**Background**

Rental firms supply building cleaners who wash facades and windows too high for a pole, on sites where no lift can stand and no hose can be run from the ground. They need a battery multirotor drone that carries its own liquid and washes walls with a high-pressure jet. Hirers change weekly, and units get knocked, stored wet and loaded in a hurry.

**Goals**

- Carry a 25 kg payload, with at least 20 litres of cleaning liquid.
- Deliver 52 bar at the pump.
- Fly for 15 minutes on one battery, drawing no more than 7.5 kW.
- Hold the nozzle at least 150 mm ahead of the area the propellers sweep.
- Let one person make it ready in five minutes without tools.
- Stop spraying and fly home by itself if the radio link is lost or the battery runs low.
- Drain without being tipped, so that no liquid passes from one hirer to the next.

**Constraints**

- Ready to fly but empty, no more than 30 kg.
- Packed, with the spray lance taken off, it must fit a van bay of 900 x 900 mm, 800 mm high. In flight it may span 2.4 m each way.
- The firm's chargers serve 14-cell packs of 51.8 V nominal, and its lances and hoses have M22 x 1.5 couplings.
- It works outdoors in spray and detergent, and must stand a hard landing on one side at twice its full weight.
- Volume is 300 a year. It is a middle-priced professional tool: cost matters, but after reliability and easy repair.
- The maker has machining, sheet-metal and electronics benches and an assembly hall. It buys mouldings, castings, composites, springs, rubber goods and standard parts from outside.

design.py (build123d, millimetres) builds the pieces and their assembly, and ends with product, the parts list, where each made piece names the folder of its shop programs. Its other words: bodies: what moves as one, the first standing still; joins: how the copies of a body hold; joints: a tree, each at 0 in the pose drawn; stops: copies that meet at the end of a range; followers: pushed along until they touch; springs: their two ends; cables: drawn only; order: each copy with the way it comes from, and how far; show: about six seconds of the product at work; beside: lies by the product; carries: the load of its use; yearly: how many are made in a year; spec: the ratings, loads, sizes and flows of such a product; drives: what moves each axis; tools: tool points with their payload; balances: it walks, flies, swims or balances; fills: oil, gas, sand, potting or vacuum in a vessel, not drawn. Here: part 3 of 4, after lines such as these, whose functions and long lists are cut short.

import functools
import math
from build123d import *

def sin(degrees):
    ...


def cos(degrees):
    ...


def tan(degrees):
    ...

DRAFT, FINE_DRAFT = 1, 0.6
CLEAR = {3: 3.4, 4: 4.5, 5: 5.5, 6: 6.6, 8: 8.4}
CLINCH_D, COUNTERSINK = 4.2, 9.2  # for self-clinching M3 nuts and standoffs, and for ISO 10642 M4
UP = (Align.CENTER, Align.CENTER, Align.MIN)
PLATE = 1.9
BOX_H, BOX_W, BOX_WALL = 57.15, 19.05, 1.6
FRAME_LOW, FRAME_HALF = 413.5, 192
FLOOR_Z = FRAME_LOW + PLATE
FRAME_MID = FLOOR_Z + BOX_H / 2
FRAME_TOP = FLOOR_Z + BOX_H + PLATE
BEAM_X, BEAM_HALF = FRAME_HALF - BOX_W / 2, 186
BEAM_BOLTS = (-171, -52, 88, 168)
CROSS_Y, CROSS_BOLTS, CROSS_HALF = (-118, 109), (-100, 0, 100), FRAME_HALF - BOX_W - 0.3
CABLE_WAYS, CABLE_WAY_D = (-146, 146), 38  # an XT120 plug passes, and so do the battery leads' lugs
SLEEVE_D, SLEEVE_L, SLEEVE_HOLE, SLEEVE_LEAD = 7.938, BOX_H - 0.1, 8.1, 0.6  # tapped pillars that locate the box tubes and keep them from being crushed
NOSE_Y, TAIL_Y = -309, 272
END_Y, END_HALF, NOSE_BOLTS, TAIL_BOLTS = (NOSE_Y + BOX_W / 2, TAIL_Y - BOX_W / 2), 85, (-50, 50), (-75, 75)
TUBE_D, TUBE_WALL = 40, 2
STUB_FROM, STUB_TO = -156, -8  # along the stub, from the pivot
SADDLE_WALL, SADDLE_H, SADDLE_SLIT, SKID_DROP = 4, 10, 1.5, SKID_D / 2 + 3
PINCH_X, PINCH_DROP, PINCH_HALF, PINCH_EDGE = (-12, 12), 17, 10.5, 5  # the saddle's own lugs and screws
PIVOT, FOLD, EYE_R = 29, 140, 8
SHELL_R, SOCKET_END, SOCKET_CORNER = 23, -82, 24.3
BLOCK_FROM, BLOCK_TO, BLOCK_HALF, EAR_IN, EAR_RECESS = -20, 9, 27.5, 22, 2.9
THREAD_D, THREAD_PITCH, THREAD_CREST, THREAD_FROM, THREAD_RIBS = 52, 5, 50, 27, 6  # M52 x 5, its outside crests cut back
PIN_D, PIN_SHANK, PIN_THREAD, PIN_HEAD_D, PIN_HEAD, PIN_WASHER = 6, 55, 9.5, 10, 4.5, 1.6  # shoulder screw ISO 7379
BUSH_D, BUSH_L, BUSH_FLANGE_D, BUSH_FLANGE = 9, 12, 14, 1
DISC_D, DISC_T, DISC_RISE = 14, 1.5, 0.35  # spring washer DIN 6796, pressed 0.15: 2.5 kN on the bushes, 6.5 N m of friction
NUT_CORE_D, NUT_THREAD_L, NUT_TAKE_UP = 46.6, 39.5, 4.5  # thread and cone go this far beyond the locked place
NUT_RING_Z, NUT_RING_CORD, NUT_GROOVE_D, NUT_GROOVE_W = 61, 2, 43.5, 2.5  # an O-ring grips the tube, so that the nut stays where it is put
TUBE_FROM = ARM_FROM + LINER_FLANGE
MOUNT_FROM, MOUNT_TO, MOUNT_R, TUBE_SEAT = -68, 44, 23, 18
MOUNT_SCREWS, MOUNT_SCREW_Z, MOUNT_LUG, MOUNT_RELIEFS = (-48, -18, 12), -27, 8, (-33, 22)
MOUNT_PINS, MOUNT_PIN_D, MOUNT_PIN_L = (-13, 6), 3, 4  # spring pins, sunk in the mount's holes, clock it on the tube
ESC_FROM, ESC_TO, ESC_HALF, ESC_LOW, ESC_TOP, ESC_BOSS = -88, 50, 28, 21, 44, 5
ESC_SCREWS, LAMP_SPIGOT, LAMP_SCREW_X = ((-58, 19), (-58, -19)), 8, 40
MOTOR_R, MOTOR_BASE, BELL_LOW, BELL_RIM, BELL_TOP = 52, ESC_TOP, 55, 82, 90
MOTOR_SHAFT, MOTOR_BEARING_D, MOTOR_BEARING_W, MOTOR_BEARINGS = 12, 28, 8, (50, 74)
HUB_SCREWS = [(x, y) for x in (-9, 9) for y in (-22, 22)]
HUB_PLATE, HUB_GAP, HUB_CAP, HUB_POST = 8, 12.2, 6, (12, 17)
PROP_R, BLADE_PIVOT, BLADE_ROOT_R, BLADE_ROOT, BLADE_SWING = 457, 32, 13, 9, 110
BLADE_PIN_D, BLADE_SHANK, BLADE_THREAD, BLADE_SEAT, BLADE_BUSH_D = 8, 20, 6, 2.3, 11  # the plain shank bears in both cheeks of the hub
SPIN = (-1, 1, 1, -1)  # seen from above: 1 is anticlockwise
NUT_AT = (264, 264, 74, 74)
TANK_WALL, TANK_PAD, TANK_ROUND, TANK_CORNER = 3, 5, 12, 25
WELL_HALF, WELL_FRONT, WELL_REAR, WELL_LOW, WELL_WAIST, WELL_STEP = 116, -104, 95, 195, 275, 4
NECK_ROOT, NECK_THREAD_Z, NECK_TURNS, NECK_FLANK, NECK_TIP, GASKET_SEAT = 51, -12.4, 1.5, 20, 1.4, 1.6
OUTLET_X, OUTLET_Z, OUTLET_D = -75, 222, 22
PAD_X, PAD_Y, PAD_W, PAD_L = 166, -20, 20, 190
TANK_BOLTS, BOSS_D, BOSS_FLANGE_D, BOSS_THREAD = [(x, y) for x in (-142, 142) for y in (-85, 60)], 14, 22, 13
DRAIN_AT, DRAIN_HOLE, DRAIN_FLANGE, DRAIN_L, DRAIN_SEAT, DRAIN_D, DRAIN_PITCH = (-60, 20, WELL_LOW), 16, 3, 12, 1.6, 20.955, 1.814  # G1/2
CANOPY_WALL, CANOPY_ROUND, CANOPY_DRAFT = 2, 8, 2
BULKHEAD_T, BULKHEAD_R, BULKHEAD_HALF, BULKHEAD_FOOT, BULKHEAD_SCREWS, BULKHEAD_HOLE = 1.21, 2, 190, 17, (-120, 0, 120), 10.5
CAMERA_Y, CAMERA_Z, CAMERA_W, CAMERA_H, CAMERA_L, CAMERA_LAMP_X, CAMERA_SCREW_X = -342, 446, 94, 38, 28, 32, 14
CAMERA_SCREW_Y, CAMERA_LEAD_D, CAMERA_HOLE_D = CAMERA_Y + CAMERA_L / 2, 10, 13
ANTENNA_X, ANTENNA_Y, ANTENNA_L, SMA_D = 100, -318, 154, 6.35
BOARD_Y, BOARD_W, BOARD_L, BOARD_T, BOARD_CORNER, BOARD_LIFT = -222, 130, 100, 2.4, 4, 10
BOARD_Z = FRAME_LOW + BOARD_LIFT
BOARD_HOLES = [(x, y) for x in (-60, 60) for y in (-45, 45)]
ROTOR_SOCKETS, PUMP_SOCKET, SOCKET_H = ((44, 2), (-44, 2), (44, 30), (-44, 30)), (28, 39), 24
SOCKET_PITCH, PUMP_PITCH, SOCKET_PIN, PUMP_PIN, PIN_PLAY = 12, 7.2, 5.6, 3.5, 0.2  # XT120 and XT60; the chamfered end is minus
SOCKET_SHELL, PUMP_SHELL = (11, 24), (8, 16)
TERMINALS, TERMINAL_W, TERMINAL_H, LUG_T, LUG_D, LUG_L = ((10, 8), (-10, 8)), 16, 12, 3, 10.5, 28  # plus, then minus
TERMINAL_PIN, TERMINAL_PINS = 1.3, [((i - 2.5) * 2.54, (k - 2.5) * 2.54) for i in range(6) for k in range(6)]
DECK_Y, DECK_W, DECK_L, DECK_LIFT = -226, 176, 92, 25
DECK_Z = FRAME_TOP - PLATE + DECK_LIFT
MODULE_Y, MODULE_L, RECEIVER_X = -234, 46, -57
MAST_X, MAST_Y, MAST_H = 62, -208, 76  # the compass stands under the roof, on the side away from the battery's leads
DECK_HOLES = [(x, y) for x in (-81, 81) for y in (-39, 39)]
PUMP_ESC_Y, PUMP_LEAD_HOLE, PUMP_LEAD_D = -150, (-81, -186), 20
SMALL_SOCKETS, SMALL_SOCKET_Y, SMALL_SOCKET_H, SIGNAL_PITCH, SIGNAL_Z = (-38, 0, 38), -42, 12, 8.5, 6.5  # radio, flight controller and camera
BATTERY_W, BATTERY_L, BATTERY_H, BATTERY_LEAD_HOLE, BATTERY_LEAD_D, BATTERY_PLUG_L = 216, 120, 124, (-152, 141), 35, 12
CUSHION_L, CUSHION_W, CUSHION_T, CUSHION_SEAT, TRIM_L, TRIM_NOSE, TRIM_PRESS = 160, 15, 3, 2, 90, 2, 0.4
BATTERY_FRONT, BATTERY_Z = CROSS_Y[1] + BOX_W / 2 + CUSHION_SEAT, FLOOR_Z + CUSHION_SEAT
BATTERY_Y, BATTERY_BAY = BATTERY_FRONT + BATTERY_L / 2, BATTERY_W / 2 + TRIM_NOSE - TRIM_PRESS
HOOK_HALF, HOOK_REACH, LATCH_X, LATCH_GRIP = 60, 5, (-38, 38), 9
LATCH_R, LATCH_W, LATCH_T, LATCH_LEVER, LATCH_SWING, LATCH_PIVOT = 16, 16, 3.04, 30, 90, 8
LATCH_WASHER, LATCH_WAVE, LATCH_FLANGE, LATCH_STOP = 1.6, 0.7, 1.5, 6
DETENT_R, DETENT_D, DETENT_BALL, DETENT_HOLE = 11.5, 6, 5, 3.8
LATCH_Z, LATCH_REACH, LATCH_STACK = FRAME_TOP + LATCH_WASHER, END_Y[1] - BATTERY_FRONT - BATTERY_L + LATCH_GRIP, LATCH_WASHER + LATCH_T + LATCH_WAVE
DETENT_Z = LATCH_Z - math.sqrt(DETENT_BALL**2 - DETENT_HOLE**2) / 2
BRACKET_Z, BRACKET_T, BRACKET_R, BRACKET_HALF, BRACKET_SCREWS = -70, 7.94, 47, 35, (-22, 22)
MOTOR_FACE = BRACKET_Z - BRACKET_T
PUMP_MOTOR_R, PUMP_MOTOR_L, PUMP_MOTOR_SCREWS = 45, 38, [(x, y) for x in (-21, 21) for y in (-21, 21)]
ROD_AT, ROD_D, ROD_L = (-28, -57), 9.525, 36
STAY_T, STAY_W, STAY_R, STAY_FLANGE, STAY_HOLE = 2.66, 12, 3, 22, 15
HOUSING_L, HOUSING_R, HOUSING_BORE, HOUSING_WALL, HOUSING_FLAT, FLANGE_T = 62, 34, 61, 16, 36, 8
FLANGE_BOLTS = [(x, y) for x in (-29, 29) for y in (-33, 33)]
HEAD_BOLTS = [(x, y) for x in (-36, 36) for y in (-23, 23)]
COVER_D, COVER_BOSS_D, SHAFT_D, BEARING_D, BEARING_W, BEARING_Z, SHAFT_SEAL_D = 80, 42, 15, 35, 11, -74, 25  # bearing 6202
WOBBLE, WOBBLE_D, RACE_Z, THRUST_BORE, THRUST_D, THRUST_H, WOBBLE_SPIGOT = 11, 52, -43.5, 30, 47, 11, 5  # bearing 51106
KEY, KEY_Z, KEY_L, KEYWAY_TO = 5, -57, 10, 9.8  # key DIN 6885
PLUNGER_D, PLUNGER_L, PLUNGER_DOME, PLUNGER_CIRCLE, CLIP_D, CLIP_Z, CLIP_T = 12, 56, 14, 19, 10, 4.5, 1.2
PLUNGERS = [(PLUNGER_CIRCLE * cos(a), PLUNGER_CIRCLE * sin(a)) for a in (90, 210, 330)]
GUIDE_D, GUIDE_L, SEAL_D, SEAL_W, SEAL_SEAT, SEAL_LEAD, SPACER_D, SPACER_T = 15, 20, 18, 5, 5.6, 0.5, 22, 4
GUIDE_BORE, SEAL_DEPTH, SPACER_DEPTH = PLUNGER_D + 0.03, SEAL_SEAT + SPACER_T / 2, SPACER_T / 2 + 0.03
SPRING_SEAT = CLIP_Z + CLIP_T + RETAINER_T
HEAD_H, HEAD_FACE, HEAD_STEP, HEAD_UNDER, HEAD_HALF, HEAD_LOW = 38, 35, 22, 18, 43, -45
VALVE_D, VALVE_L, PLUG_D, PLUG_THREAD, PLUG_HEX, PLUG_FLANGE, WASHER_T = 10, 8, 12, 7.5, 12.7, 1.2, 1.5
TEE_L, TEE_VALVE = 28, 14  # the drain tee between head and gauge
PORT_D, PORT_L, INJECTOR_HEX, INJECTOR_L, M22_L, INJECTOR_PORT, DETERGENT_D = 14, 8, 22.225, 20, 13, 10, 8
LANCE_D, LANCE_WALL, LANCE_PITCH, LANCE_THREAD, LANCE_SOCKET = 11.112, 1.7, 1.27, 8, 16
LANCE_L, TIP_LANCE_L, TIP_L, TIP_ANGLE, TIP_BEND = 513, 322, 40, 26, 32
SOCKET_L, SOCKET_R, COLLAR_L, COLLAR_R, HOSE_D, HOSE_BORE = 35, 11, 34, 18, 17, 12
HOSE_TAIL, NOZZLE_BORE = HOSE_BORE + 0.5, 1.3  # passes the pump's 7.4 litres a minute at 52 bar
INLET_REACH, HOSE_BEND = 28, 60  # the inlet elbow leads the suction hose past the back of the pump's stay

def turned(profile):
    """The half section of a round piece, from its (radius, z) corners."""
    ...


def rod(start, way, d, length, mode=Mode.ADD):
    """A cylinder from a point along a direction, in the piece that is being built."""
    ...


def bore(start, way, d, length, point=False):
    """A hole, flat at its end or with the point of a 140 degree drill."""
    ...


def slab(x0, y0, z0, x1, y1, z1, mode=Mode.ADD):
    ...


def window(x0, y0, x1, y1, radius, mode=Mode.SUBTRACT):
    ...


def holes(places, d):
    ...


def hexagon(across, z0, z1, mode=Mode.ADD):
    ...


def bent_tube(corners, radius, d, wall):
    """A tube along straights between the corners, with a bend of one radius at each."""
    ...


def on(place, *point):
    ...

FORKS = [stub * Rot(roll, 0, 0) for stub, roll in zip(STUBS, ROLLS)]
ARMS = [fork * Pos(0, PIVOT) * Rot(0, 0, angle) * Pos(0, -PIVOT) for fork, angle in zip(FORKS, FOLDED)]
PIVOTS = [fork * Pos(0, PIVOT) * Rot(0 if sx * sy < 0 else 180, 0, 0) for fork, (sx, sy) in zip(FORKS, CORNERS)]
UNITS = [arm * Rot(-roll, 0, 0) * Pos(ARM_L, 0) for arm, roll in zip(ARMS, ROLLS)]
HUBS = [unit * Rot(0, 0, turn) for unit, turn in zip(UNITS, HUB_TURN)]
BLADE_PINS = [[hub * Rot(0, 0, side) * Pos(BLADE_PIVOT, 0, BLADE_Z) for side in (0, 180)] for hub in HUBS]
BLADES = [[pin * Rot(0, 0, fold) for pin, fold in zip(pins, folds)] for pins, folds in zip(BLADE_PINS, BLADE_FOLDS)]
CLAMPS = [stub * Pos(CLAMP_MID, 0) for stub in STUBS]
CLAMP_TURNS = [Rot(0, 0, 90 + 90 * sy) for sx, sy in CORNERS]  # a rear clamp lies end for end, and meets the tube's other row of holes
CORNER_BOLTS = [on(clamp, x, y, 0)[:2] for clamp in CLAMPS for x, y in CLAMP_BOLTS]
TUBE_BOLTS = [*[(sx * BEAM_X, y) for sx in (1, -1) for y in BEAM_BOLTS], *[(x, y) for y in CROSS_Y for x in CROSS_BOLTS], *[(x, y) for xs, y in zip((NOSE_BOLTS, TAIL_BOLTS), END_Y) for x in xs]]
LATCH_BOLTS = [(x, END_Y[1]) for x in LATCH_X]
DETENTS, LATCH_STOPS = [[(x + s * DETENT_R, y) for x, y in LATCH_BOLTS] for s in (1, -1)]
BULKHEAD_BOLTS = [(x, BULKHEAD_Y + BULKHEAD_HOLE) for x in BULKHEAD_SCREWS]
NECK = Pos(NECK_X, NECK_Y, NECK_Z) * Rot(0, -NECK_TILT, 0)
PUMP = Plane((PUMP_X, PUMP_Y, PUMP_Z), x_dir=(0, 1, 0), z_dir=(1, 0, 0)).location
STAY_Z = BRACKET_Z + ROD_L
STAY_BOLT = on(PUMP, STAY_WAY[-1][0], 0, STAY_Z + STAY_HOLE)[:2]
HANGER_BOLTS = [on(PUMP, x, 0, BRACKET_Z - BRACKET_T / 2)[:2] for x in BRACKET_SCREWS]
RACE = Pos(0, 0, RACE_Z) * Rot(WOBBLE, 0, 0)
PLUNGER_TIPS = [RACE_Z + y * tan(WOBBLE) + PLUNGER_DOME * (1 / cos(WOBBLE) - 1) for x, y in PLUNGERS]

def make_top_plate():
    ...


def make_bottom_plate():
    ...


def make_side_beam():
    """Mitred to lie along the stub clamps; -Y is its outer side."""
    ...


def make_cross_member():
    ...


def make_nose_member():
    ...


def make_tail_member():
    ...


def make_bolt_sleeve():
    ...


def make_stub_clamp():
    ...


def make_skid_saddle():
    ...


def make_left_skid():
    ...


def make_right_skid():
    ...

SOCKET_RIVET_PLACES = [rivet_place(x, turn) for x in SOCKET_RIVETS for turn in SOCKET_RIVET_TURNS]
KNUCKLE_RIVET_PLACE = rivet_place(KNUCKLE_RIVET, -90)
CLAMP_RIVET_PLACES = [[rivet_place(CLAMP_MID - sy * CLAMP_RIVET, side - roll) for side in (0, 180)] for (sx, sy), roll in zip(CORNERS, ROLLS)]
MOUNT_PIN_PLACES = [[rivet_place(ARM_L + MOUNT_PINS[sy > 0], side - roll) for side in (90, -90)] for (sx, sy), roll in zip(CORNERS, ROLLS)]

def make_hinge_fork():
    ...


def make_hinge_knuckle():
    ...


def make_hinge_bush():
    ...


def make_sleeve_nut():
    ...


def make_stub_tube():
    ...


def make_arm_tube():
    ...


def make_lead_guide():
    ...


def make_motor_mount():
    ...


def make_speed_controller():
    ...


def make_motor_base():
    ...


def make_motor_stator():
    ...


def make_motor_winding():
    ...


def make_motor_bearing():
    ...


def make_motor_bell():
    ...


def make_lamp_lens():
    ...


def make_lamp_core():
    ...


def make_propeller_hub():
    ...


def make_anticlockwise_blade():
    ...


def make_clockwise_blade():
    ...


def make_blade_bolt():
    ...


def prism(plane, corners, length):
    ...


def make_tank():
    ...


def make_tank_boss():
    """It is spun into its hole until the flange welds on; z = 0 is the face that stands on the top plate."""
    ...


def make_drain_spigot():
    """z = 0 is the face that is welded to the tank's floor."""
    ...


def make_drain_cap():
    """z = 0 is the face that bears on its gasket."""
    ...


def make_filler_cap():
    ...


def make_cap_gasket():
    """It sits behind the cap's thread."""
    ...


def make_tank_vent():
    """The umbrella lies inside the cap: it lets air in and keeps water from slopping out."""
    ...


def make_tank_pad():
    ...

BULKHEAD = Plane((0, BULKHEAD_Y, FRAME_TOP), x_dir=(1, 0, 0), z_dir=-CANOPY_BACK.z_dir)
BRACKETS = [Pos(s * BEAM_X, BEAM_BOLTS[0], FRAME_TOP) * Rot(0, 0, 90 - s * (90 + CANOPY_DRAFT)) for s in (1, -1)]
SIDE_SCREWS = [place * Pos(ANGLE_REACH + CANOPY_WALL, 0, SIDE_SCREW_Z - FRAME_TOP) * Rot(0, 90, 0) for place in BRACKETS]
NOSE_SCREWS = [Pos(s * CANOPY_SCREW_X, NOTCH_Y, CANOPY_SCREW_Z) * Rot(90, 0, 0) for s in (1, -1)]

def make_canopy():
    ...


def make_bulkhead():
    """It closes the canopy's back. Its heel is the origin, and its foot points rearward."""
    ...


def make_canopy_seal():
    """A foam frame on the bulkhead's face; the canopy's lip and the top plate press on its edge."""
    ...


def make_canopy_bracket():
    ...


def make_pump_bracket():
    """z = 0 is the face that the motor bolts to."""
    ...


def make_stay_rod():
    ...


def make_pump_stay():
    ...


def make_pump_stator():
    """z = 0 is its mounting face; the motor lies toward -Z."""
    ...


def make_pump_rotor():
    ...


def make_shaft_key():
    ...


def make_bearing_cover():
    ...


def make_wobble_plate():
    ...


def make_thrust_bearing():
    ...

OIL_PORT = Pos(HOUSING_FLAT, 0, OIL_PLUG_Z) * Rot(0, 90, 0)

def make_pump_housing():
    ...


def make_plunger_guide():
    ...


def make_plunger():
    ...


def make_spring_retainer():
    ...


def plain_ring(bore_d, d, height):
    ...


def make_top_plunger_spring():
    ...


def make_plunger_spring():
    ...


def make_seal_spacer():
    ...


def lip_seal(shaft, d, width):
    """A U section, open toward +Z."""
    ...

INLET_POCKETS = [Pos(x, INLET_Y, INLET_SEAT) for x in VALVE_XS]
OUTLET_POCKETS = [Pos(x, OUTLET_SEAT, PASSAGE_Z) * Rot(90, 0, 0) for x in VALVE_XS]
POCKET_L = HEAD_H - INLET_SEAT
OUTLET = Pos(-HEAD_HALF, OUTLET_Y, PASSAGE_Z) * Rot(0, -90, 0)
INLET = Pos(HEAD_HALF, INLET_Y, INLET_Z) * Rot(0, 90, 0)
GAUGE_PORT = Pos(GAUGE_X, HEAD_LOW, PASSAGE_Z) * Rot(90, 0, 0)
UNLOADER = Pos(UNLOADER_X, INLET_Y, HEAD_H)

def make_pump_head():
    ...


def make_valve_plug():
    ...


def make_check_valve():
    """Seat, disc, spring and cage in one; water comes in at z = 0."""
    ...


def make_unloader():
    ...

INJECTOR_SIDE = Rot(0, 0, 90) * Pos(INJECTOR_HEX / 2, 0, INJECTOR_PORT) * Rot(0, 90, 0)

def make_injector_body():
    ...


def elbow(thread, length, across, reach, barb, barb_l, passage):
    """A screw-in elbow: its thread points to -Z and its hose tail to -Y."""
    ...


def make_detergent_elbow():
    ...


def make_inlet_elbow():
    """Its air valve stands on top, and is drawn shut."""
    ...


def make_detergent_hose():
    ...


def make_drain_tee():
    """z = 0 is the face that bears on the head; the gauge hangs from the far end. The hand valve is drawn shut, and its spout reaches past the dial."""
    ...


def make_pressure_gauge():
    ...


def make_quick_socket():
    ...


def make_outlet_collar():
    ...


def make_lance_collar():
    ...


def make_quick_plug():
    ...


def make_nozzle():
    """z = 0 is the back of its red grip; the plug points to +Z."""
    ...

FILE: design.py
def make_straight_lance():
    with BuildPart() as part:
        bent_tube([(0, 0, 0), (0, 0, LANCE_L)], TIP_BEND, LANCE_D, LANCE_WALL)
    return part.part


TIP_LANCE_WAY = [(0, 0, 0), (0, 0, TIP_LANCE_L), (TIP_L * sin(TIP_ANGLE), 0, TIP_LANCE_L + TIP_L * cos(TIP_ANGLE))]


def make_bent_lance():
    with BuildPart() as part:
        bent_tube(TIP_LANCE_WAY, TIP_BEND, LANCE_D, LANCE_WALL)
    return part.part


TANK_PORT = Pos(OUTLET_X, WELL_FRONT, OUTLET_Z) * Rot(90, 0, 0) * Rot(0, 0, 180)
TANK_TAIL, PUMP_TAIL = TANK_PORT * Pos(0, -9, 18), PUMP * INLET * Rot(0, 0, 90) * Pos(0, -9, INLET_REACH)


def make_outlet_grommet():
    with BuildPart() as part:
        r = OUTLET_D / 2
        revolve(turned([(7.5, -8), (r, -8), (r + 0.8, -TANK_WALL - 0.5), (r, -TANK_WALL), (r, 0), (r + 4, 0), (r + 4, 3), (7.5, 3)]), Axis.Z)
    return part.part


def make_outlet_strainer():
    """A push-in elbow with a slotted strainer finger."""
    with BuildPart() as part:
        add(elbow(16, 44, 19, 15, HOSE_TAIL, 16, 9))
        rod((0, 0, -45), (0, 0, 1), 16, 1.5)
        for z in range(-40, -16, 4):
            for s in (1, -1):
                slab(s * 6 - 3, -9, z, s * 6 + 3, 9, z + 0.8, Mode.SUBTRACT)
    return part.part


def make_suction_hose():
    start, end = TANK_TAIL.position, PUMP_TAIL.position
    with BuildPart() as part:
        bent_tube([start, start + Vector(0, 0, 62), (start.X, end.Y, end.Z), end], HOSE_BEND, HOSE_D, (HOSE_D - HOSE_BORE) / 2)
    return part.part


def make_hose_clip():
    with BuildPart() as part:
        with BuildSketch():
            for grow, mode in ((0.6, Mode.ADD), (0, Mode.SUBTRACT)):
                Circle(HOSE_D / 2 - 0.15 + grow, mode=mode)
                window(-1.2 - grow, -HOSE_D / 2 - 2.5 - grow, 1.2 + grow, -HOSE_D / 2 + 2, 0.5 + grow, mode)
        extrude(amount=7)
    return part.part


# ---- Electrics

def make_distribution_board():
    with BuildPart() as part:
        with BuildSketch():
            RectangleRounded(BOARD_W, BOARD_L, BOARD_CORNER)
            holes(BOARD_HOLES, 3.2)
            holes([(x + dx, y + dy) for x, y in TERMINALS for dx, dy in TERMINAL_PINS], TERMINAL_PIN + PIN_PLAY)
            for s in (0.5, -0.5):
                holes([(x, y + s * SOCKET_PITCH) for x, y in ROTOR_SOCKETS], SOCKET_PIN + PIN_PLAY)
                holes([(PUMP_SOCKET[0], PUMP_SOCKET[1] + s * PUMP_PITCH)], PUMP_PIN + PIN_PLAY)
        extrude(amount=BOARD_T)
    return part.part


def make_deck():
    with BuildPart() as part:
        with BuildSketch():
            RectangleRounded(DECK_W, DECK_L, 6)
            holes([*DECK_HOLES, (MAST_X, MAST_Y - DECK_Y)], CLEAR[3])
        extrude(amount=PLATE)
    return part.part


def module(width, length, height, sockets=0):
    """A cased module with a row of keyed sockets in its +Y face."""
    with BuildPart() as part:
        with BuildSketch():
            RectangleRounded(width, length, 4)
        extrude(amount=height)
        chamfer(part.edges().group_by(Axis.Z)[-1], 1.5)
        for k in range(sockets):
            x = (k - (sockets - 1) / 2) * SIGNAL_PITCH
            slab(x - 3.4, length / 2 - 3, SIGNAL_Z - 2.5, x + 3.4, length / 2, SIGNAL_Z + 2.5, Mode.SUBTRACT)
    return part.part


def make_flight_controller():
    return module(76, MODULE_L, 18, 8)


def make_radio_receiver():
    return module(32, MODULE_L, 14, 3)


def make_satellite_receiver():
    with BuildPart() as part:
        revolve(turned([(0, 0), (20, 0), (20, 10), (16, 15), (0, 16)]), Axis.Z)
    return part.part


def make_compass_mast():
    with BuildPart() as part:
        revolve(turned([(0, 9), (1.5, 9), (1.5, 0), (13, 0), (13, 3), (5, 5), (5, 14), (3, 14), (3, MAST_H - 10), (5, MAST_H - 10), (5, MAST_H - 4), (18, MAST_H - 2), (18, MAST_H), (0, MAST_H)]), Axis.Z)
    return part.part


def make_pump_controller():
    with BuildPart() as part:
        add(module(78, 32, 18))
        for k in range(-3, 4):
            slab(-39, 4 * k - 1, 13, 39, 4 * k + 1, 18, Mode.SUBTRACT)
    return part.part


def power_connector(thick, width, pitch, pin):
    """A board socket with its keyed plug in place; the poles lie along Y, with minus at the chamfered +Y end."""
    with BuildPart() as part:
        with BuildSketch() as shell:
            Rectangle(thick, width)
            chamfer(shell.vertices().group_by(Axis.Y)[-1], thick / 4)
        extrude(amount=SOCKET_H)
        slab(-thick / 2, -width / 2, 12, 0.6 - thick / 2, width / 2, 13, Mode.SUBTRACT)
        for s in (0.5, -0.5):
            rod((0, s * pitch, 0), (0, 0, -1), pin, BOARD_T + 1.5)
    return part.part


def make_rotor_connector():
    return power_connector(*SOCKET_SHELL, SOCKET_PITCH, SOCKET_PIN)


def make_pump_connector():
    return power_connector(*PUMP_SHELL, PUMP_PITCH, PUMP_PIN)


def make_battery_connector():
    """One pole: a brass block on a field of solder pins, tapped M8."""
    with BuildPart() as part:
        Box(TERMINAL_W, TERMINAL_W, TERMINAL_H, align=UP)
        bore((0, 0, 1), (0, 0, 1), 8, TERMINAL_H)
        with BuildSketch():
            with Locations(*TERMINAL_PINS):
                Rectangle(TERMINAL_PIN * cos(45), TERMINAL_PIN * cos(45))
        extrude(amount=-BOARD_T - 1)
    return part.part


def make_battery_lug():
    with BuildPart() as part:
        with BuildSketch():
            Circle(TERMINAL_W / 2 - 0.5)
            Rectangle(TERMINAL_W - 1, LUG_L / 2, align=(Align.CENTER, Align.MIN))
            holes([(0, 0)], CLEAR[8])
        extrude(amount=LUG_T)
        rod((0, LUG_L, LUG_D / 2), (0, -1, 0), LUG_D, LUG_L / 2 + 2)
    return part.part


def make_battery():
    """The groove for the hook and the ledge for the latches have a ramp at their lip."""
    end = BATTERY_L / 2
    with BuildPart() as part:
        with BuildSketch():
            RectangleRounded(BATTERY_W, BATTERY_L, 10)
        extrude(amount=BATTERY_H)
        chamfer(part.edges().group_by(Axis.Z)[-1], 8)
        for s in (1, -1):
            slab(-62, s * 22 - 13, BATTERY_H - 22, 62, s * 22 + 13, BATTERY_H, Mode.SUBTRACT)
        hook, ledge = FRAME_TOP - PLATE - BATTERY_Z, LATCH_Z - BATTERY_Z
        for s, depth, z, top, half in ((-1, HOOK_REACH + 1, hook, hook + PLATE + 2, HOOK_HALF + 2), (1, LATCH_GRIP, ledge, BATTERY_H, LATCH_X[1] + LATCH_REACH + 2)):
            add(prism(Plane.YZ, [(s * end, z - 1.2), (s * (end - 2.5), z), (s * (end - depth), z), (s * (end - depth), top), (s * end, top)], half), mode=Mode.SUBTRACT)
        for x in range(-48, 49, 24):
            slab(x - 5, end - LATCH_GRIP - 1.5, ledge + 14, x + 5, end, BATTERY_H - 14, Mode.SUBTRACT)
    return part.part


def make_battery_plug():
    with BuildPart() as part:
        with BuildSketch(Plane.YZ):
            RectangleRounded(38, 18, 4)
        extrude(amount=-BATTERY_PLUG_L)
    return part.part


def make_battery_pad():
    with BuildPart() as part:
        with BuildSketch():
            RectangleRounded(CUSHION_L, CUSHION_W, 3)
        extrude(amount=CUSHION_T)
    return part.part


def make_edge_trim():
    """A U section along Y, on a plate whose edge is at x = 0."""
    with BuildPart() as part:
        with BuildSketch(Plane.XZ):
            window(-TRIM_NOSE, -1.2, 6, PLATE + 1.2, 1, Mode.ADD)
            Rectangle(6, PLATE, align=Align.MIN, mode=Mode.SUBTRACT)
        extrude(amount=TRIM_L / 2, both=True)
    return part.part


def grommet(d):
    """A cable grommet for a hole of this size in the frame's plates."""
    with BuildPart() as part:
        r = d / 2
        revolve(turned([(r - 2.5, -2), (r + 2, -2), (r + 3, 0), (r, 0), (r, PLATE), (r + 3, PLATE), (r + 2, PLATE + 2), (r - 2.5, PLATE + 2)]), Axis.Z)
    return part.part


def cable_bush(d):
    """A snap-in liner for a hole of this size through a box tube; z = 0 is the face under its flange."""
    with BuildPart() as part:
        r, barb = d / 2, -BOX_W
        revolve(turned([(r - 0.7, barb - 1.5), (r - 0.2, barb - 1.5), (r + 0.4, barb), (r, barb), (r, 0), (r + 1.3, 0), (r + 1.3, 1.2), (r - 0.1, 1.2), (r - 0.7, 0.6)]), Axis.Z)
    return part.part


def make_battery_latch():
    """Shut, its tongue points to -Y and its lever to +X. The ball drops into one hole when it is shut and the other when it is open; the stop runs in the arc."""
    with BuildPart() as part:
        with BuildSketch() as outline:
            Circle(LATCH_R)
            SlotCenterPoint((0, (LATCH_W / 2 - LATCH_REACH) / 2), (0, 0), LATCH_W)
            SlotCenterPoint((LATCH_LEVER / 2 - 3, 0), (0, 0), 12)
            fillet(outline.vertices().filter_by(lambda v: abs(math.hypot(v.X, v.Y) - LATCH_R) < 0.01), 2)
            holes([(0, 0)], LATCH_PIVOT + 0.1)
            holes([(DETENT_R * cos(a), DETENT_R * sin(a)) for a in (0, -LATCH_SWING)], DETENT_HOLE)
            SlotArc(Edge.make_circle(DETENT_R, start_angle=180.5 - LATCH_SWING, end_angle=179.5), CLINCH_D + 0.3, mode=Mode.SUBTRACT)
        extrude(amount=LATCH_T)
    return part.part


def latch_bush_profile():
    r, flange = LATCH_PIVOT / 2 - 0.05, LATCH_R / 2 - 0.25
    return [(CLEAR[4] / 2, 0), (r - 0.3, 0), (r, 0.3), (r, LATCH_STACK), (flange, LATCH_STACK), (flange, LATCH_STACK + LATCH_FLANGE), (CLEAR[4] / 2, LATCH_STACK + LATCH_FLANGE)]


def make_latch_bush():
    with BuildPart() as part:
        revolve(turned(latch_bush_profile()), Axis.Z)
    return part.part


def make_detent_body():
    """z = 0 is the face under its collar; the body is 0.08 over its hole."""
    r, ball = DETENT_D / 2 + 0.04, DETENT_BALL / 2 + 0.04
    with BuildPart() as part:
        revolve(turned([(0, -6), (r - 0.4, -6), (r, -5.6), (r, 0), (r + 0.21, 0), (r + 0.21, 1), (ball, 1), (ball, -4.2), (0, -4.2)]), Axis.Z)
    return part.part


def make_detent_ball():
    with BuildPart() as part:
        Sphere(DETENT_BALL / 2)
    return part.part


def make_camera():
    """It looks along -Y from y = 0, and stands on two tapped feet."""
    floor = FLOOR_Z - CAMERA_Z
    with BuildPart() as part:
        with BuildSketch(Plane.XZ):
            SlotOverall(CAMERA_W, CAMERA_H - 4)
            RectangleRounded(44, CAMERA_H, 3)
        extrude(amount=-CAMERA_L)
        chamfer(part.faces().sort_by(Axis.Y)[0].edges(), 1.5)
        rod((0, 0, 0), (0, -1, 0), 19, 10)
        bore((0, -10, 0), (0, 1, 0), 13, 1)
        for s in (1, -1):
            bore((s * CAMERA_LAMP_X, 0, 0), (0, 1, 0), 17, 4)
            rod((s * CAMERA_SCREW_X, CAMERA_L / 2, floor), (0, 0, 1), 8, 14)
            bore((s * CAMERA_SCREW_X, CAMERA_L / 2, floor), (0, 0, 1), 3, 9)
    return part.part


def make_camera_lamp():
    with BuildPart() as part:
        revolve(turned([(0, 0), (8.5, 0), (8.5, 4), (7.5, 4), (3, 1.2), (1.8, 2.6), (0, 3)]), Axis.Z)
    return part.part

def make_antenna():
    """A rod antenna on its SMA bulkhead; z = 0 is the underside of the plate."""
    with BuildPart() as part:
        revolve(turned([(0, -ANTENNA_L), (3, -ANTENNA_L + 0.6), (4.8, -ANTENNA_L + 4), (6, -60), (6, -33), (5, -32), (5, -30), (6, -29), (6, 0), (SMA_D / 2, 0), (SMA_D / 2, 8), (0, 8)]), Axis.Z)
    return part.part


# ---- Standard parts

def screw(d, length, head):
    with BuildPart() as part:
        revolve(turned([(0, -length), (d * 0.39, -length), (d / 2, -length + d * 0.11), *head]), Axis.Z)
        top = head[-1][1]
        hexagon({3: 2.5, 4: 3, 5: 4, 6: 5}[d] if top >= d else {3: 2, 4: 2.5, 6: 4, 8: 5}[d], top - d * 0.4, top, Mode.SUBTRACT)
    return part.part


def cap_screw(d, length):
    r = {3: 5.5, 4: 7, 5: 8.5, 6: 10}[d] / 2
    return screw(d, length, [(d / 2, 0), (r, 0), (r, d * 0.9), (r * 0.9, d), (0, d)])


def button_screw(d, length):
    r = {3: 5.7, 4: 7.6, 6: 10.5, 8: 14}[d] / 2
    return screw(d, length, [(d / 2, 0), (r, 0), (r, d * 0.08), (r * 0.9, d * 0.22), (r * 0.48, d * 0.55), (0, d * 0.55)])


def countersunk_screw(d, length):
    return screw(d, length, [(d / 2, -0.62 * d), (1.12 * d, 0), (0, 0)])


def make_clinch_nut():
    with BuildPart() as part:
        revolve(turned([(1.5, -0.9), (CLINCH_D / 2, -0.9), (CLINCH_D / 2, 0), (3.15, 0), (3.15, 1.5), (1.5, 1.5)]), Axis.Z)
    return part.part


def nut(d, across, height, collar=0):
    with BuildPart() as part:
        hexagon(across, 0, height)
        if collar:
            rod((0, 0, height), (0, 0, 1), across * 0.9, collar)
        bore((0, 0, 0), (0, 0, 1), d, height + collar)
    return part.part


def make_hinge_pin():
    r, head, end = PIN_D / 2 - 0.015, PIN_HEAD_D / 2, -PIN_SHANK - PIN_THREAD
    with BuildPart() as part:
        revolve(turned([(0, end), (2, end), (2.5, end + 0.5), (2.5, -PIN_SHANK), (r - 0.3, -PIN_SHANK), (r, -PIN_SHANK + 0.3), (r, 0), (head, 0), (head, PIN_HEAD - 0.5), (head - 0.5, PIN_HEAD), (0, PIN_HEAD)]), Axis.Z)
        hexagon(3, PIN_HEAD - 2.5, PIN_HEAD, Mode.SUBTRACT)
    return part.part


def make_spring_washer():
    with BuildPart() as part:
        revolve(turned([(3.2, DISC_RISE), (DISC_D / 2, 0), (DISC_D / 2, DISC_T), (3.2, DISC_T + DISC_RISE)]), Axis.Z)
    return part.part


def make_blind_rivet():
    with BuildPart() as part:
        revolve(turned([(1, -7.5), (2, -7.5), (2.8, -6.6), (2.8, -5.2), (2, -5.2), (2, 0), (3.75, 0), (3.3, 0.9), (1, 1.3)]), Axis.Z)
    return part.part


def make_e_clip():
    with BuildPart() as part:
        add(plain_ring(CLIP_D, 20, CLIP_T))
        slab(0, -4.2, 0, 10, 4.2, CLIP_T, Mode.SUBTRACT)
    return part.part


def o_ring(bore_d, cord):
    with BuildPart() as part:
        Torus((bore_d + cord) / 2, cord / 2)
    return part.part


# ---- Where the lances lie

STRAIGHT = Pos(390, -254, SOCKET_R + 0.35) * Rot(0, 0, 1.5) * Rot(-89.26, 0, 0)
BENT = Pos(462, 143, 7.6) * Rot(0, 0, -1.5) * Rot(89.32, 0, 0)
BENT_TIP = BENT * Pos(TIP_LANCE_WAY[2]) * Rot(0, TIP_ANGLE, 0)
NOZZLE = BENT_TIP * Pos(0, 0, SOCKET_L - LANCE_THREAD) * Rot(180, 0, 0)
FLIP = Rot(180, 0, 0)
EAR_FACE, DISC_FACE = [BLOCK_HALF - (PIVOT - d / 2) * tan(DRAFT) for d in (12, DISC_D)]
DECK_TOP = DECK_Z + PLATE
INJECTOR = PUMP * OUTLET * Pos(0, 0, WASHER_T) * Rot(0, 0, -90)
DETERGENT = INJECTOR * INJECTOR_SIDE
COLLAR = INJECTOR * Pos(0, 0, INJECTOR_L + M22_L - 11)
POCKETS = [PUMP * pocket for pocket in INLET_POCKETS + OUTLET_POCKETS]
PLUNGER_PLACES = [PUMP * Pos(x, y, tip) for (x, y), tip in zip(PLUNGERS, PLUNGER_TIPS)]
BRACKET_BOLTS = (0, len(BEAM_BOLTS))
CANOPY_NUTS = [place * Pos(0, 0, -CANOPY_WALL - sheet) * FLIP for places, sheet in ((SIDE_SCREWS, PLATE), (NOSE_SCREWS, BOX_WALL)) for place in places]
BATTERY_PLUG = Pos(-BATTERY_W / 2, BATTERY_LEAD_HOLE[1] + 5, FRAME_TOP + 45)
SADDLES = [place * Pos(0, 0, FRAME_LOW - FRAME_MID) for place in CLAMPS]
DRAIN = Pos(DRAIN_AT) * Pos(0, 0, -DRAIN_FLANGE - DRAIN_L - DRAIN_SEAT)
BOARD = Pos(0, BOARD_Y, BOARD_Z + BOARD_T)
LUGS = [BOARD * Pos(x, y, TERMINAL_H) for x, y in TERMINALS]

if __name__ == "__main__":
    clamp, saddle, beam, cross, sleeve = make_stub_clamp(), make_skid_saddle(), make_side_beam(), make_cross_member(), make_bolt_sleeve()
    fork, knuckle, pin, bush, sleeve_nut = make_hinge_fork(), make_hinge_knuckle(), make_hinge_pin(), make_hinge_bush(), make_sleeve_nut()
    stub, tube, blind_rivet, pin_washer, disc = make_stub_tube(), make_arm_tube(), make_blind_rivet(), plain_ring(6.4, 12, PIN_WASHER), make_spring_washer()
    mount, esc, base, stator, winding = make_motor_mount(), make_speed_controller(), make_motor_base(), make_motor_stator(), make_motor_winding()
    bearing, bell, lens, core, hub = make_motor_bearing(), make_motor_bell(), make_lamp_lens(), make_lamp_core(), make_propeller_hub()
    blade = {1: make_anticlockwise_blade(), -1: make_clockwise_blade()}
    m4x12, m4x16, m4x20, m4_nut, m5_nut, m3_screw, clinch_nut = cap_screw(4, 12), cap_screw(4, 16), cap_screw(4, 20), nut(4, 7, 3.2, 1.8), nut(5, 8, 4.7, 1.5), button_screw(3, 8), make_clinch_nut()
    blade_bolt, blade_bush, nylon_washer = make_blade_bolt(), plain_ring(BLADE_PIN_D + 0.03, BLADE_BUSH_D, BLADE_ROOT), plain_ring(CLEAR[8], 16, LATCH_WASHER)
    lead_guide, nut_ring, mount_pin, boss, tank_screw = make_lead_guide(), o_ring(TUBE_D, NUT_RING_CORD), plain_ring(1.8, MOUNT_PIN_D, MOUNT_PIN_L), make_tank_boss(), cap_screw(6, 12)
    terminal, lug, terminal_screw, cushion, trim = make_battery_connector(), make_battery_lug(), button_screw(8, 12), make_battery_pad(), make_edge_trim()
    latch_bush, wave_washer, latch_stop, detent, ball = make_latch_bush(), plain_ring(CLEAR[8], 16, 0.5), plain_ring(3, CLINCH_D, LATCH_STOP), make_detent_body(), make_detent_ball()
    flange_screw, head_bolt, motor_screw, hanger_screw = cap_screw(5, 25), cap_screw(6, 50), countersunk_screw(4, 14), cap_screw(4, 10)
    plunger, guide, retainer, clip, spring, spacer = make_plunger(), make_plunger_guide(), make_spring_retainer(), make_e_clip(), make_plunger_spring(), make_seal_spacer()
    plunger_seal, valve, plug, plug_washer = lip_seal(PLUNGER_D, SEAL_D, SEAL_W), make_check_valve(), make_valve_plug(), plain_ring(12.2, 15.5, WASHER_T)
    quick_socket, hose_clip, pad, angle, latch = make_quick_socket(), make_hose_clip(), make_tank_pad(), make_canopy_bracket(), make_battery_latch()
    board_standoff, deck_standoff, connector = plain_ring(3, CLINCH_D, BOARD_LIFT), plain_ring(3, CLINCH_D, DECK_LIFT), make_rotor_connector()
    lamp, antenna, antenna_nut, esc_screw, liner = make_camera_lamp(), make_antenna(), nut(SMA_D, 8, 2), cap_screw(3, 30), cable_bush(CABLE_WAY_D)
    lamps = [unit * Pos(MOUNT_TO, 0) * Rot(90, 0, 0) * Rot(0, 90, 0) for unit in UNITS]
    assembly = Compound(children=[
        Pos(0, 0, FRAME_LOW) * make_bottom_plate(),  # Bottom plate-1
        Pos(0, 0, FRAME_TOP - PLATE) * make_top_plate(),  # Top plate-1
        *[Pos(s * BEAM_X, 0, FRAME_MID) * Rot(0, 0, 90) * Rot(90 - 90 * s, 0, 0) * beam for s in (1, -1)],  # Side beam
        *[Pos(0, y, FRAME_MID) * cross for y in CROSS_Y],  # Cross member
        *[Pos(x, y + BOX_W / 2, FRAME_MID) * Rot(-90, 0, 0) * liner for y in CROSS_Y for x in CABLE_WAYS],  # Cable bush
        Pos(0, END_Y[0], FRAME_MID) * make_nose_member(),  # Nose member-1
        Pos(0, NOSE_Y + BOX_W, CAMERA_Z) * Rot(-90, 0, 0) * cable_bush(CAMERA_LEAD_D),  # Nose bush-1
        Pos(0, END_Y[1], FRAME_MID) * make_tail_member(),  # Tail member-1
        *[Pos(x, y, FRAME_TOP - PLATE - SLEEVE_L) * sleeve for x, y in TUBE_BOLTS + LATCH_BOLTS],  # Bolt sleeve
        *[place * turn * clamp for place, turn in zip(CLAMPS, CLAMP_TURNS)],  # Stub clamp
        *[place * saddle for place in SADDLES],  # Skid saddle
        make_left_skid(),  # Left skid-1
        make_right_skid(),  # Right skid-1
        *[Pos(x, y, FRAME_TOP) * m4x12 for x, y in CORNER_BOLTS],  # Corner bolt
        *[Pos(x, y, FRAME_LOW - SADDLE_H) * FLIP * m4x20 for x, y in CORNER_BOLTS],  # Saddle bolt
        *[place * Pos(x, PINCH_HALF, -SKID_DROP - PINCH_DROP) * Rot(-90, 0, 0) * m4x20 for place in SADDLES for x in PINCH_X],  # Pinch screw
        *[Pos(x, y, FRAME_TOP + PLATE * (k in BRACKET_BOLTS)) * m4x12 for k, (x, y) in enumerate(TUBE_BOLTS)],  # Frame bolt
        *[Pos(x, y, FRAME_LOW) * FLIP * m4x12 for x, y in TUBE_BOLTS + LATCH_BOLTS],  # Floor bolt
        *[place * stub for place in FORKS],  # Stub tube
        *[place * fork for place in FORKS],  # Hinge fork
        *[place * spot * blind_rivet for place in FORKS for spot in SOCKET_RIVET_PLACES],  # Fork rivet
        *[place * spot * blind_rivet for place, spots in zip(FORKS, CLAMP_RIVET_PLACES) for spot in spots],  # Clamp rivet
        *[place * Pos(x, 0) * Plane.YZ.location * lead_guide for places, x in ((ARMS, TUBE_FROM), (FORKS, STUB_FROM)) for place in places],  # Lead guide
        *[place * Pos(0, 0, DISC_FACE) * disc for place in PIVOTS],  # Spring washer
        *[place * Pos(0, 0, DISC_FACE + DISC_T + DISC_RISE) * pin for place in PIVOTS],  # Hinge pin
        *[place * FLIP * Pos(0, 0, EAR_FACE) * pin_washer for place in PIVOTS],  # Hinge washer
        *[place * FLIP * Pos(0, 0, EAR_FACE + PIN_WASHER) * m5_nut for place in PIVOTS],  # Hinge nut
        *[place * knuckle for place in ARMS],  # Hinge knuckle
        *[place * Pos(0, PIVOT) * Rot(side, 0, 0) * Pos(0, 0, EAR_IN - BUSH_FLANGE) * bush for place in ARMS for side in (0, 180)],  # Hinge bush
        *[place * KNUCKLE_RIVET_PLACE * blind_rivet for place in ARMS],  # Knuckle rivet
        *[place * tube for place in ARMS],  # Arm tube
        *[place * Pos(x, 0) * Rot(0, 90, 0) * sleeve_nut for place, x in zip(ARMS, NUT_AT)],  # Sleeve nut
        *[place * Pos(x + NUT_RING_Z, 0) * Rot(0, 90, 0) * nut_ring for place, x in zip(ARMS, NUT_AT)],  # Nut O-ring
        *[place * mount for place in UNITS],  # Motor mount
        *[place * Pos(x, MOUNT_LUG, MOUNT_SCREW_Z) * Rot(-90, 0, 0) * m4x16 for place in UNITS for x in MOUNT_SCREWS],  # Mount screw
        *[place * spot * Pos(0, 0, TUBE_D / 2 - TUBE_WALL - SHELL_R) * mount_pin for place, spots in zip(ARMS, MOUNT_PIN_PLACES) for spot in spots],  # Mount pin
        *[place * esc for place in UNITS],  # Speed controller
        *[place * Pos(x, y, ESC_TOP + ESC_BOSS - 3) * esc_screw for place in UNITS for x, y in ESC_SCREWS],  # Controller screw
        *[place * base for place in UNITS],  # Motor base
        *[place * stator for place in UNITS],  # Motor stator
        *[place * winding for place in UNITS],  # Motor winding
        *[place * Pos(0, 0, z) * bearing for place in UNITS for z in MOTOR_BEARINGS],  # Motor bearing
        *[place * bell for place in HUBS],  # Motor bell
        *[place * lens for place in lamps],  # Lamp lens
        *[place * core for place in lamps],  # Lamp core
        *[place * Pos(LAMP_SCREW_X, s * MOUNT_R) * Rot(-90 * s, 0, 0) * m3_screw for place in UNITS for s in (1, -1)],  # Lamp screw
        *[place * Pos(0, 0, BELL_TOP) * hub for place in HUBS],  # Propeller hub
        *[place * Pos(x, y, BELL_TOP + HUB_PLATE - 4) * m4x12 for place in HUBS for x, y in HUB_SCREWS],  # Hub screw
        *[place * Pos(0, 0, HUB_GAP / 2 + HUB_CAP) * blade_bolt for places in BLADE_PINS for place in places],  # Blade bolt
        *[place * Pos(0, 0, z) * nylon_washer for places in BLADE_PINS for place in places for z in (-HUB_GAP / 2, BLADE_ROOT / 2)],  # Blade washer
        *[place * Pos(0, 0, -BLADE_ROOT / 2) * blade_bush for places in BLADES for place in places],  # Blade bush
        *[place * blade[spin] for places, spin in zip(BLADES, SPIN) for place in places if spin < 0],  # Clockwise blade
        *[place * blade[spin] for places, spin in zip(BLADES, SPIN) for place in places if spin > 0],  # Anticlockwise blade
        *[Pos(s * PAD_X, PAD_Y, FRAME_TOP) * pad for s in (1, -1)],  # Tank pad
        make_tank(),  # Tank-1
        *[Pos(x, y, FRAME_TOP) * boss for x, y in TANK_BOLTS],  # Tank boss
        *[Pos(x, y, FRAME_TOP - PLATE) * FLIP * tank_screw for x, y in TANK_BOLTS],  # Tank screw
        Pos(DRAIN_AT) * make_drain_spigot(),  # Drain spigot-1
        DRAIN * make_drain_cap(),  # Drain cap-1
        DRAIN * plain_ring(12, DRAIN_D + 0.2, 2),  # Drain gasket-1
        NECK * make_cap_gasket(),  # Cap gasket-1
        NECK * Pos(0, 0, GASKET_SEAT) * make_filler_cap(),  # Filler cap-1
        NECK * Pos(0, 0, GASKET_SEAT) * make_tank_vent(),  # Tank vent-1
        TANK_PORT * make_outlet_grommet(),  # Outlet grommet-1
        TANK_PORT * Pos(0, 0, 3) * make_outlet_strainer(),  # Outlet strainer-1
        make_suction_hose(),  # Suction hose-1
        *[tail * Rot(90, 0, 0) * Pos(0, 0, 3) * Rot(0, 0, 180) * hose_clip for tail in (TANK_TAIL, PUMP_TAIL)],  # Hose clip
        make_canopy(),  # Canopy-1
        *[place * angle for place in BRACKETS],  # Canopy bracket
        *[place * clinch_nut for place in CANOPY_NUTS],  # Canopy nut
        *[place * m3_screw for place in SIDE_SCREWS + NOSE_SCREWS],  # Canopy screw
        Pos(BULKHEAD.origin) * make_bulkhead(),  # Bulkhead-1
        BULKHEAD.location * make_canopy_seal(),  # Canopy seal-1
        *[Pos(x, y, FRAME_TOP - PLATE) * FLIP * clinch_nut for x, y in BULKHEAD_BOLTS],  # Bulkhead nut
        *[Pos(x, y, FRAME_TOP + BULKHEAD_T) * m3_screw for x, y in BULKHEAD_BOLTS],  # Bulkhead screw
        Pos(0, CAMERA_Y, CAMERA_Z) * make_camera(),  # Camera-1
        *[Pos(s * CAMERA_LAMP_X, CAMERA_Y + 4, CAMERA_Z) * Rot(90, 0, 0) * lamp for s in (1, -1)],  # Camera lamp
        *[Pos(s * CAMERA_SCREW_X, CAMERA_SCREW_Y, FRAME_LOW) * FLIP * m3_screw for s in (1, -1)],  # Camera screw
        *[Pos(s * ANTENNA_X, ANTENNA_Y, FRAME_LOW) * antenna for s in (1, -1)],  # Antenna
        *[Pos(s * ANTENNA_X, ANTENNA_Y, FLOOR_Z) * antenna_nut for s in (1, -1)],  # Antenna nut
        *[Pos(x, BOARD_Y + y, FRAME_LOW) * board_standoff for x, y in BOARD_HOLES],  # Board standoff
        Pos(0, BOARD_Y, BOARD_Z) * make_distribution_board(),  # Distribution board-1
        *[BOARD * Pos(x, y) * m3_screw for x, y in BOARD_HOLES],  # Board screw
        *[BOARD * Pos(x, y) * connector for x, y in ROTOR_SOCKETS],  # Rotor connector
        *[BOARD * Pos(x, y) * terminal for x, y in TERMINALS],  # Battery connector
        *[place * lug for place in LUGS],  # Battery lug
        *[place * Pos(0, 0, LUG_T) * terminal_screw for place in LUGS],  # Terminal screw
        BOARD * Pos(PUMP_SOCKET) * make_pump_connector(),  # Pump connector-1
        Pos(0, PUMP_ESC_Y, FLOOR_Z) * make_pump_controller(),  # Pump controller-1
        *[Pos(x, DECK_Y + y, FRAME_TOP - PLATE) * deck_standoff for x, y in DECK_HOLES],  # Deck standoff
        Pos(0, DECK_Y, DECK_Z) * make_deck(),  # Deck-1
        *[Pos(x, DECK_Y + y, DECK_TOP) * m3_screw for x, y in DECK_HOLES],  # Deck screw
        Pos(0, MODULE_Y, DECK_TOP) * make_flight_controller(),  # Flight controller-1
        Pos(RECEIVER_X, MODULE_Y, DECK_TOP) * make_radio_receiver(),  # Radio receiver-1
        Pos(MAST_X, MAST_Y, DECK_TOP) * make_compass_mast(),  # Compass mast-1
        Pos(MAST_X, MAST_Y, DECK_Z) * FLIP * m3_screw,  # Mast screw-1
        Pos(MAST_X, MAST_Y, DECK_TOP + MAST_H) * make_satellite_receiver(),  # Satellite receiver-1
        Pos(0, BATTERY_Y, BATTERY_Z) * make_battery(),  # Battery-1
        *[place * cushion for place in (*[Pos(0, BATTERY_Y + s * 51, FLOOR_Z) for s in (1, -1)], Pos(0, CROSS_Y[1] + BOX_W / 2, FRAME_MID) * Rot(-90, 0, 0))],  # Battery pad
        *[Pos(s * BATTERY_BAY, BATTERY_Y, FRAME_TOP - PLATE) * Rot(0, 0, 90 - 90 * s) * trim for s in (1, -1)],  # Edge trim
        BATTERY_PLUG * make_battery_plug(),  # Battery plug-1
        Pos(*BATTERY_LEAD_HOLE, FRAME_TOP - PLATE) * grommet(BATTERY_LEAD_D),  # Battery grommet-1
        Pos(*PUMP_LEAD_HOLE, FRAME_LOW) * grommet(PUMP_LEAD_D),  # Pump grommet-1
        *[Pos(x, y, FRAME_TOP + LATCH_STACK + LATCH_FLANGE) * m4x16 for x, y in LATCH_BOLTS],  # Latch bolt
        *[Pos(x, y, FRAME_TOP) * latch_bush for x, y in LATCH_BOLTS],  # Latch bush
        *[Pos(x, y, LATCH_Z) * latch for x, y in LATCH_BOLTS],  # Battery latch
        *[Pos(x, y, FRAME_TOP) * nylon_washer for x, y in LATCH_BOLTS],  # Latch washer
        *[Pos(x, y, LATCH_Z + LATCH_T) * wave_washer for x, y in LATCH_BOLTS],  # Latch spring
        *[Pos(x, y, FRAME_TOP - PLATE) * latch_stop for x, y in LATCH_STOPS],  # Latch stop
        *[Pos(x, y, FRAME_TOP) * detent for x, y in DETENTS],  # Detent body
        *[Pos(x, y, DETENT_Z) * ball for x, y in DETENTS],  # Detent ball
        PUMP * Pos(0, 0, MOTOR_FACE) * make_pump_bracket(),  # Pump bracket-1
        *[Pos(x, y, FLOOR_Z) * hanger_screw for x, y in HANGER_BOLTS],  # Hanger screw
        PUMP * Pos(*ROD_AT, BRACKET_Z) * make_stay_rod(),  # Stay rod-1
        PUMP * Pos(0, 0, STAY_Z) * make_pump_stay(),  # Pump stay-1
        PUMP * Pos(*ROD_AT, STAY_Z + STAY_T) * cap_screw(4, 55),  # Rod bolt-1
        Pos(*STAY_BOLT, FLOOR_Z) * m4x12,  # Stay screw-1
        *[place * FLIP * m4_nut for place in (PUMP * Pos(*ROD_AT, MOTOR_FACE), Pos(*STAY_BOLT, FRAME_LOW - STAY_T))],  # Stay nut
        PUMP * Pos(0, 0, MOTOR_FACE) * make_pump_stator(),  # Pump stator-1
        PUMP * Pos(0, 0, MOTOR_FACE) * make_pump_rotor(),  # Pump rotor-1
        *[PUMP * Pos(x, y, BRACKET_Z - 0.12) * motor_screw for x, y in PUMP_MOTOR_SCREWS],  # Pump motor screw
        PUMP * make_bearing_cover(),  # Bearing cover-1
        PUMP * Pos(0, 0, BEARING_Z - SEAL_W - 0.5) * lip_seal(SHAFT_D, SHAFT_SEAL_D, SEAL_W),  # Shaft seal-1
        PUMP * Pos(0, 0, BEARING_Z) * plain_ring(21.5, BEARING_D, BEARING_W),  # Bearing outer ring-1
        PUMP * Pos(0, 0, BEARING_Z) * plain_ring(SHAFT_D, 21.4, BEARING_W),  # Bearing inner ring-1
        PUMP * Pos(0, 0, 3.3 - HOUSING_L) * o_ring(57.5, 2),  # Cover O-ring-1
        PUMP * Pos(SHAFT_D / 2 - 3, 0, KEY_Z) * make_shaft_key(),  # Shaft key-1
        PUMP * make_wobble_plate(),  # Wobble plate-1
        PUMP * RACE * Pos(0, 0, -THRUST_H) * make_thrust_bearing(),  # Thrust bearing-1
        PUMP * make_pump_housing(),  # Pump housing-1
        *[PUMP * Pos(x, y, FLANGE_T - HOUSING_L) * flange_screw for x, y in FLANGE_BOLTS],  # Flange screw
        PUMP * OIL_PORT * plain_ring(6.2, 10, 1),  # Oil washer-1
        PUMP * OIL_PORT * Pos(0, 0, 1) * cap_screw(6, 8),  # Oil plug-1
        *[PUMP * Pos(x, y, -SEAL_DEPTH - GUIDE_L) * guide for x, y in PLUNGERS],  # Plunger guide
        *[place * plunger for place in PLUNGER_PLACES],  # Plunger
        *[place * Pos(0, 0, CLIP_Z) * clip for place in PLUNGER_PLACES],  # Plunger clip
        *[place * Pos(0, 0, CLIP_Z + CLIP_T) * retainer for place in PLUNGER_PLACES],  # Spring retainer
        PLUNGER_PLACES[0] * Pos(0, 0, SPRING_SEAT) * make_top_plunger_spring(),  # Top plunger spring-1
        *[place * Pos(0, 0, SPRING_SEAT) * spring for place in PLUNGER_PLACES[1:]],  # Plunger spring
        *[PUMP * Pos(x, y, -SPACER_T / 2) * FLIP * plunger_seal for x, y in PLUNGERS],  # Oil seal
        *[PUMP * Pos(x, y, -SPACER_T / 2) * spacer for x, y in PLUNGERS],  # Seal spacer
        *[PUMP * Pos(x, y, SPACER_T / 2) * plunger_seal for x, y in PLUNGERS],  # Water seal
        PUMP * make_pump_head(),  # Pump head-1
        *[PUMP * Pos(x, y, HEAD_H) * head_bolt for x, y in HEAD_BOLTS],  # Head bolt
        *[place * valve for place in POCKETS],  # Check valve
        *[place * Pos(0, 0, POCKET_L) * plug_washer for place in POCKETS],  # Plug washer
        *[place * Pos(0, 0, POCKET_L + WASHER_T) * plug for place in POCKETS],  # Valve plug
        PUMP * UNLOADER * Rot(0, 0, 30) * make_unloader(),  # Unloader-1
        PUMP * GAUGE_PORT * make_drain_tee(),  # Drain tee-1
        PUMP * GAUGE_PORT * Pos(0, 0, TEE_L) * make_pressure_gauge(),  # Pressure gauge-1
        PUMP * INLET * Rot(0, 0, 90) * make_inlet_elbow(),  # Inlet elbow-1
        PUMP * OUTLET * plain_ring(14.2, 18, WASHER_T),  # Outlet washer-1
        INJECTOR * make_injector_body(),  # Injector body-1
        DETERGENT * make_detergent_elbow(),  # Detergent elbow-1
        Pos(on(DETERGENT, 0, -7, 23)) * make_detergent_hose(),  # Detergent hose-1
        COLLAR * make_outlet_collar(),  # Outlet collar-1
        *[place * quick_socket for place in (COLLAR * Pos(0, 0, COLLAR_L - 7), STRAIGHT * Pos(0, 0, LANCE_THREAD) * FLIP, BENT_TIP * Pos(0, 0, -LANCE_THREAD))],  # Quick socket
        STRAIGHT * make_straight_lance(),  # Straight lance-1

        STRAIGHT * Pos(0, 0, LANCE_L + COLLAR_L - LANCE_SOCKET) * FLIP * make_lance_collar(),  # Lance collar-1
        BENT * make_bent_lance(),  # Bent lance-1
        BENT * Pos(0, 0, LANCE_THREAD) * FLIP * make_quick_plug(),  # Quick plug-1
        NOZZLE * make_nozzle(),  # Nozzle-1
    ])


# ---- The product

def made(name, material, finish, **more):
    return {name: {"folder": name.lower().replace(" ", "_"), "material": material, "finish": finish, **more}}


def bought(name, what, finish=None, material=None, grams=None, **more):
    return {name: {"bought": what, **{k: v for k, v in (("finish", finish), ("material", material), ("grams", grams)) if v}, **more}}


def thread(male, d, pitch, start, end):
    return {"male": male, "d": d, "pitch": pitch, "from": list(start), "to": list(end)}


def port(place, d, pitch, depth):
    return thread(False, d, pitch, on(place, 0, 0, 0), on(place, 0, 0, -depth))


def copies(name, *numbers):
    """Copy names: one number means 1 to that number."""
    return [f"{name}-{k}" for k in (range(1, numbers[0] + 1) if len(numbers) == 1 else numbers)]


def share(name, k, count):
    """The copies of a piece that belong to corner, blade or plunger k."""
    return [f"{name}-{k * count + i + 1}" for i in range(count)]


def put(what, direction=None, travel=60, **more):
    return {"put": [what] if isinstance(what, str) else what, **({"from": list(direction), "travel": travel} if direction else {}), **more}


POWER_UNIT = "Hobbywing X9 Plus power unit: 9620 brushless motor 100 KV with 14S 150 A controller, 40 mm tube clamp and lamp"
PROPELLER = "folding propeller 36 x 19 inch with hub"
PUMP_MOTOR = "outer-rotor brushless motor 48 V 900 W 3200 rpm, keyed 15 mm shaft"
CAMERA = "FPV camera with two LED lamps 12 V 6 W"
BATTERY = "battery 14S 30 Ah 51.8 V, semi-solid lithium, with protection circuit, thermistor and QS12 anti-spark plug 250 A, 500 A peak"
DETENT = "press-in ball plunger GN 614, 6 mm, stainless, 6 to 12 N"
BLACK, ANODISED, BLACK_PLASTIC, NYLON, STAINLESS = "#1c1c1e paint", "#1c1c1e anodised", "#1c1c1e plastic", "#2b2c2f plastic", "stainless steel"
SHEET, BAR, PROFILE = "aluminium 5052-H32", "aluminium 6061-T6", "aluminium 6063-T6"

PIECES = {
    **made("Bottom plate", SHEET, ANODISED), **made("Top plate", SHEET, ANODISED), **made("Deck", SHEET, ANODISED),
    **made("Side beam", PROFILE, ANODISED), **made("Cross member", PROFILE, ANODISED), **made("Nose member", PROFILE, ANODISED), **made("Tail member", PROFILE, ANODISED),
    **made("Bolt sleeve", BAR, "aluminium"), **made("Stub clamp", PROFILE, ANODISED), **made("Skid saddle", PROFILE, ANODISED), **made("Left skid", PROFILE, BLACK), **made("Right skid", PROFILE, BLACK),
    **made("Hinge fork", "PA6-GF30", NYLON), **made("Hinge knuckle", "PA6-GF30", NYLON),
    **made("Sleeve nut", "PA6-GF30", NYLON, threads=[thread(False, THREAD_D, THREAD_PITCH, (0, 0, 0), (0, 0, NUT_THREAD_L))]),
    **made("Hinge bush", "phosphor bronze", "bronze"), **made("Lead guide", "TPU", BLACK_PLASTIC),
    **made("Tank", "HDPE", "#e9e9e6 plastic"), **made("Filler cap", "HDPE", BLACK_PLASTIC),
    **made("Cap gasket", "foam", "black rubber"), **made("Tank pad", "rubber EPDM", "black rubber"),
    **made("Canopy", "ASA", "#b3202c plastic"), **made("Canopy bracket", SHEET, ANODISED), **made("Bulkhead", SHEET, ANODISED), **made("Canopy seal", "foam", "black rubber"),
    **made("Battery latch", SHEET, ANODISED), **made("Latch bush", "brass C360", "brass"), **made("Battery pad", "foam", "black rubber"),
    **made("Distribution board", "FR4", "green plastic"),
    **made("Pump bracket", BAR, "aluminium"), **made("Stay rod", BAR, "aluminium"), **made("Pump stay", SHEET, ANODISED),
    **made("Bearing cover", BAR, "aluminium"), **made("Pump housing", BAR, ANODISED), **made("Wobble plate", "alloy steel 42CrMo4", "steel"),
    **made("Plunger", "stainless steel 420", "stainless steel"), **made("Plunger guide", "phosphor bronze", "bronze"), **made("Spring retainer", "free-cutting steel 11SMnPb30", "steel"),
    **made("Top plunger spring", "spring steel", "steel"), **made("Plunger spring", "spring steel", "steel"), **made("Seal spacer", "brass C360", "brass"),
    **made("Pump head", "brass C360", "brass"),
    **made("Valve plug", "brass C360", "brass", threads=[thread(True, PLUG_D, 1, (0, 0, -1.5), (0, 0, -PLUG_THREAD))]),
    **made("Injector body", "brass C360", "brass", threads=[thread(True, PORT_D, 1.5, (0, 0, -2), (0, 0, -PORT_L)), thread(True, 22, 1.5, (0, 0, INJECTOR_L + 2.5), (0, 0, INJECTOR_L + M22_L))]),
    **made("Straight lance", "stainless steel 304", "stainless steel"), **made("Bent lance", "stainless steel 304", "stainless steel"),
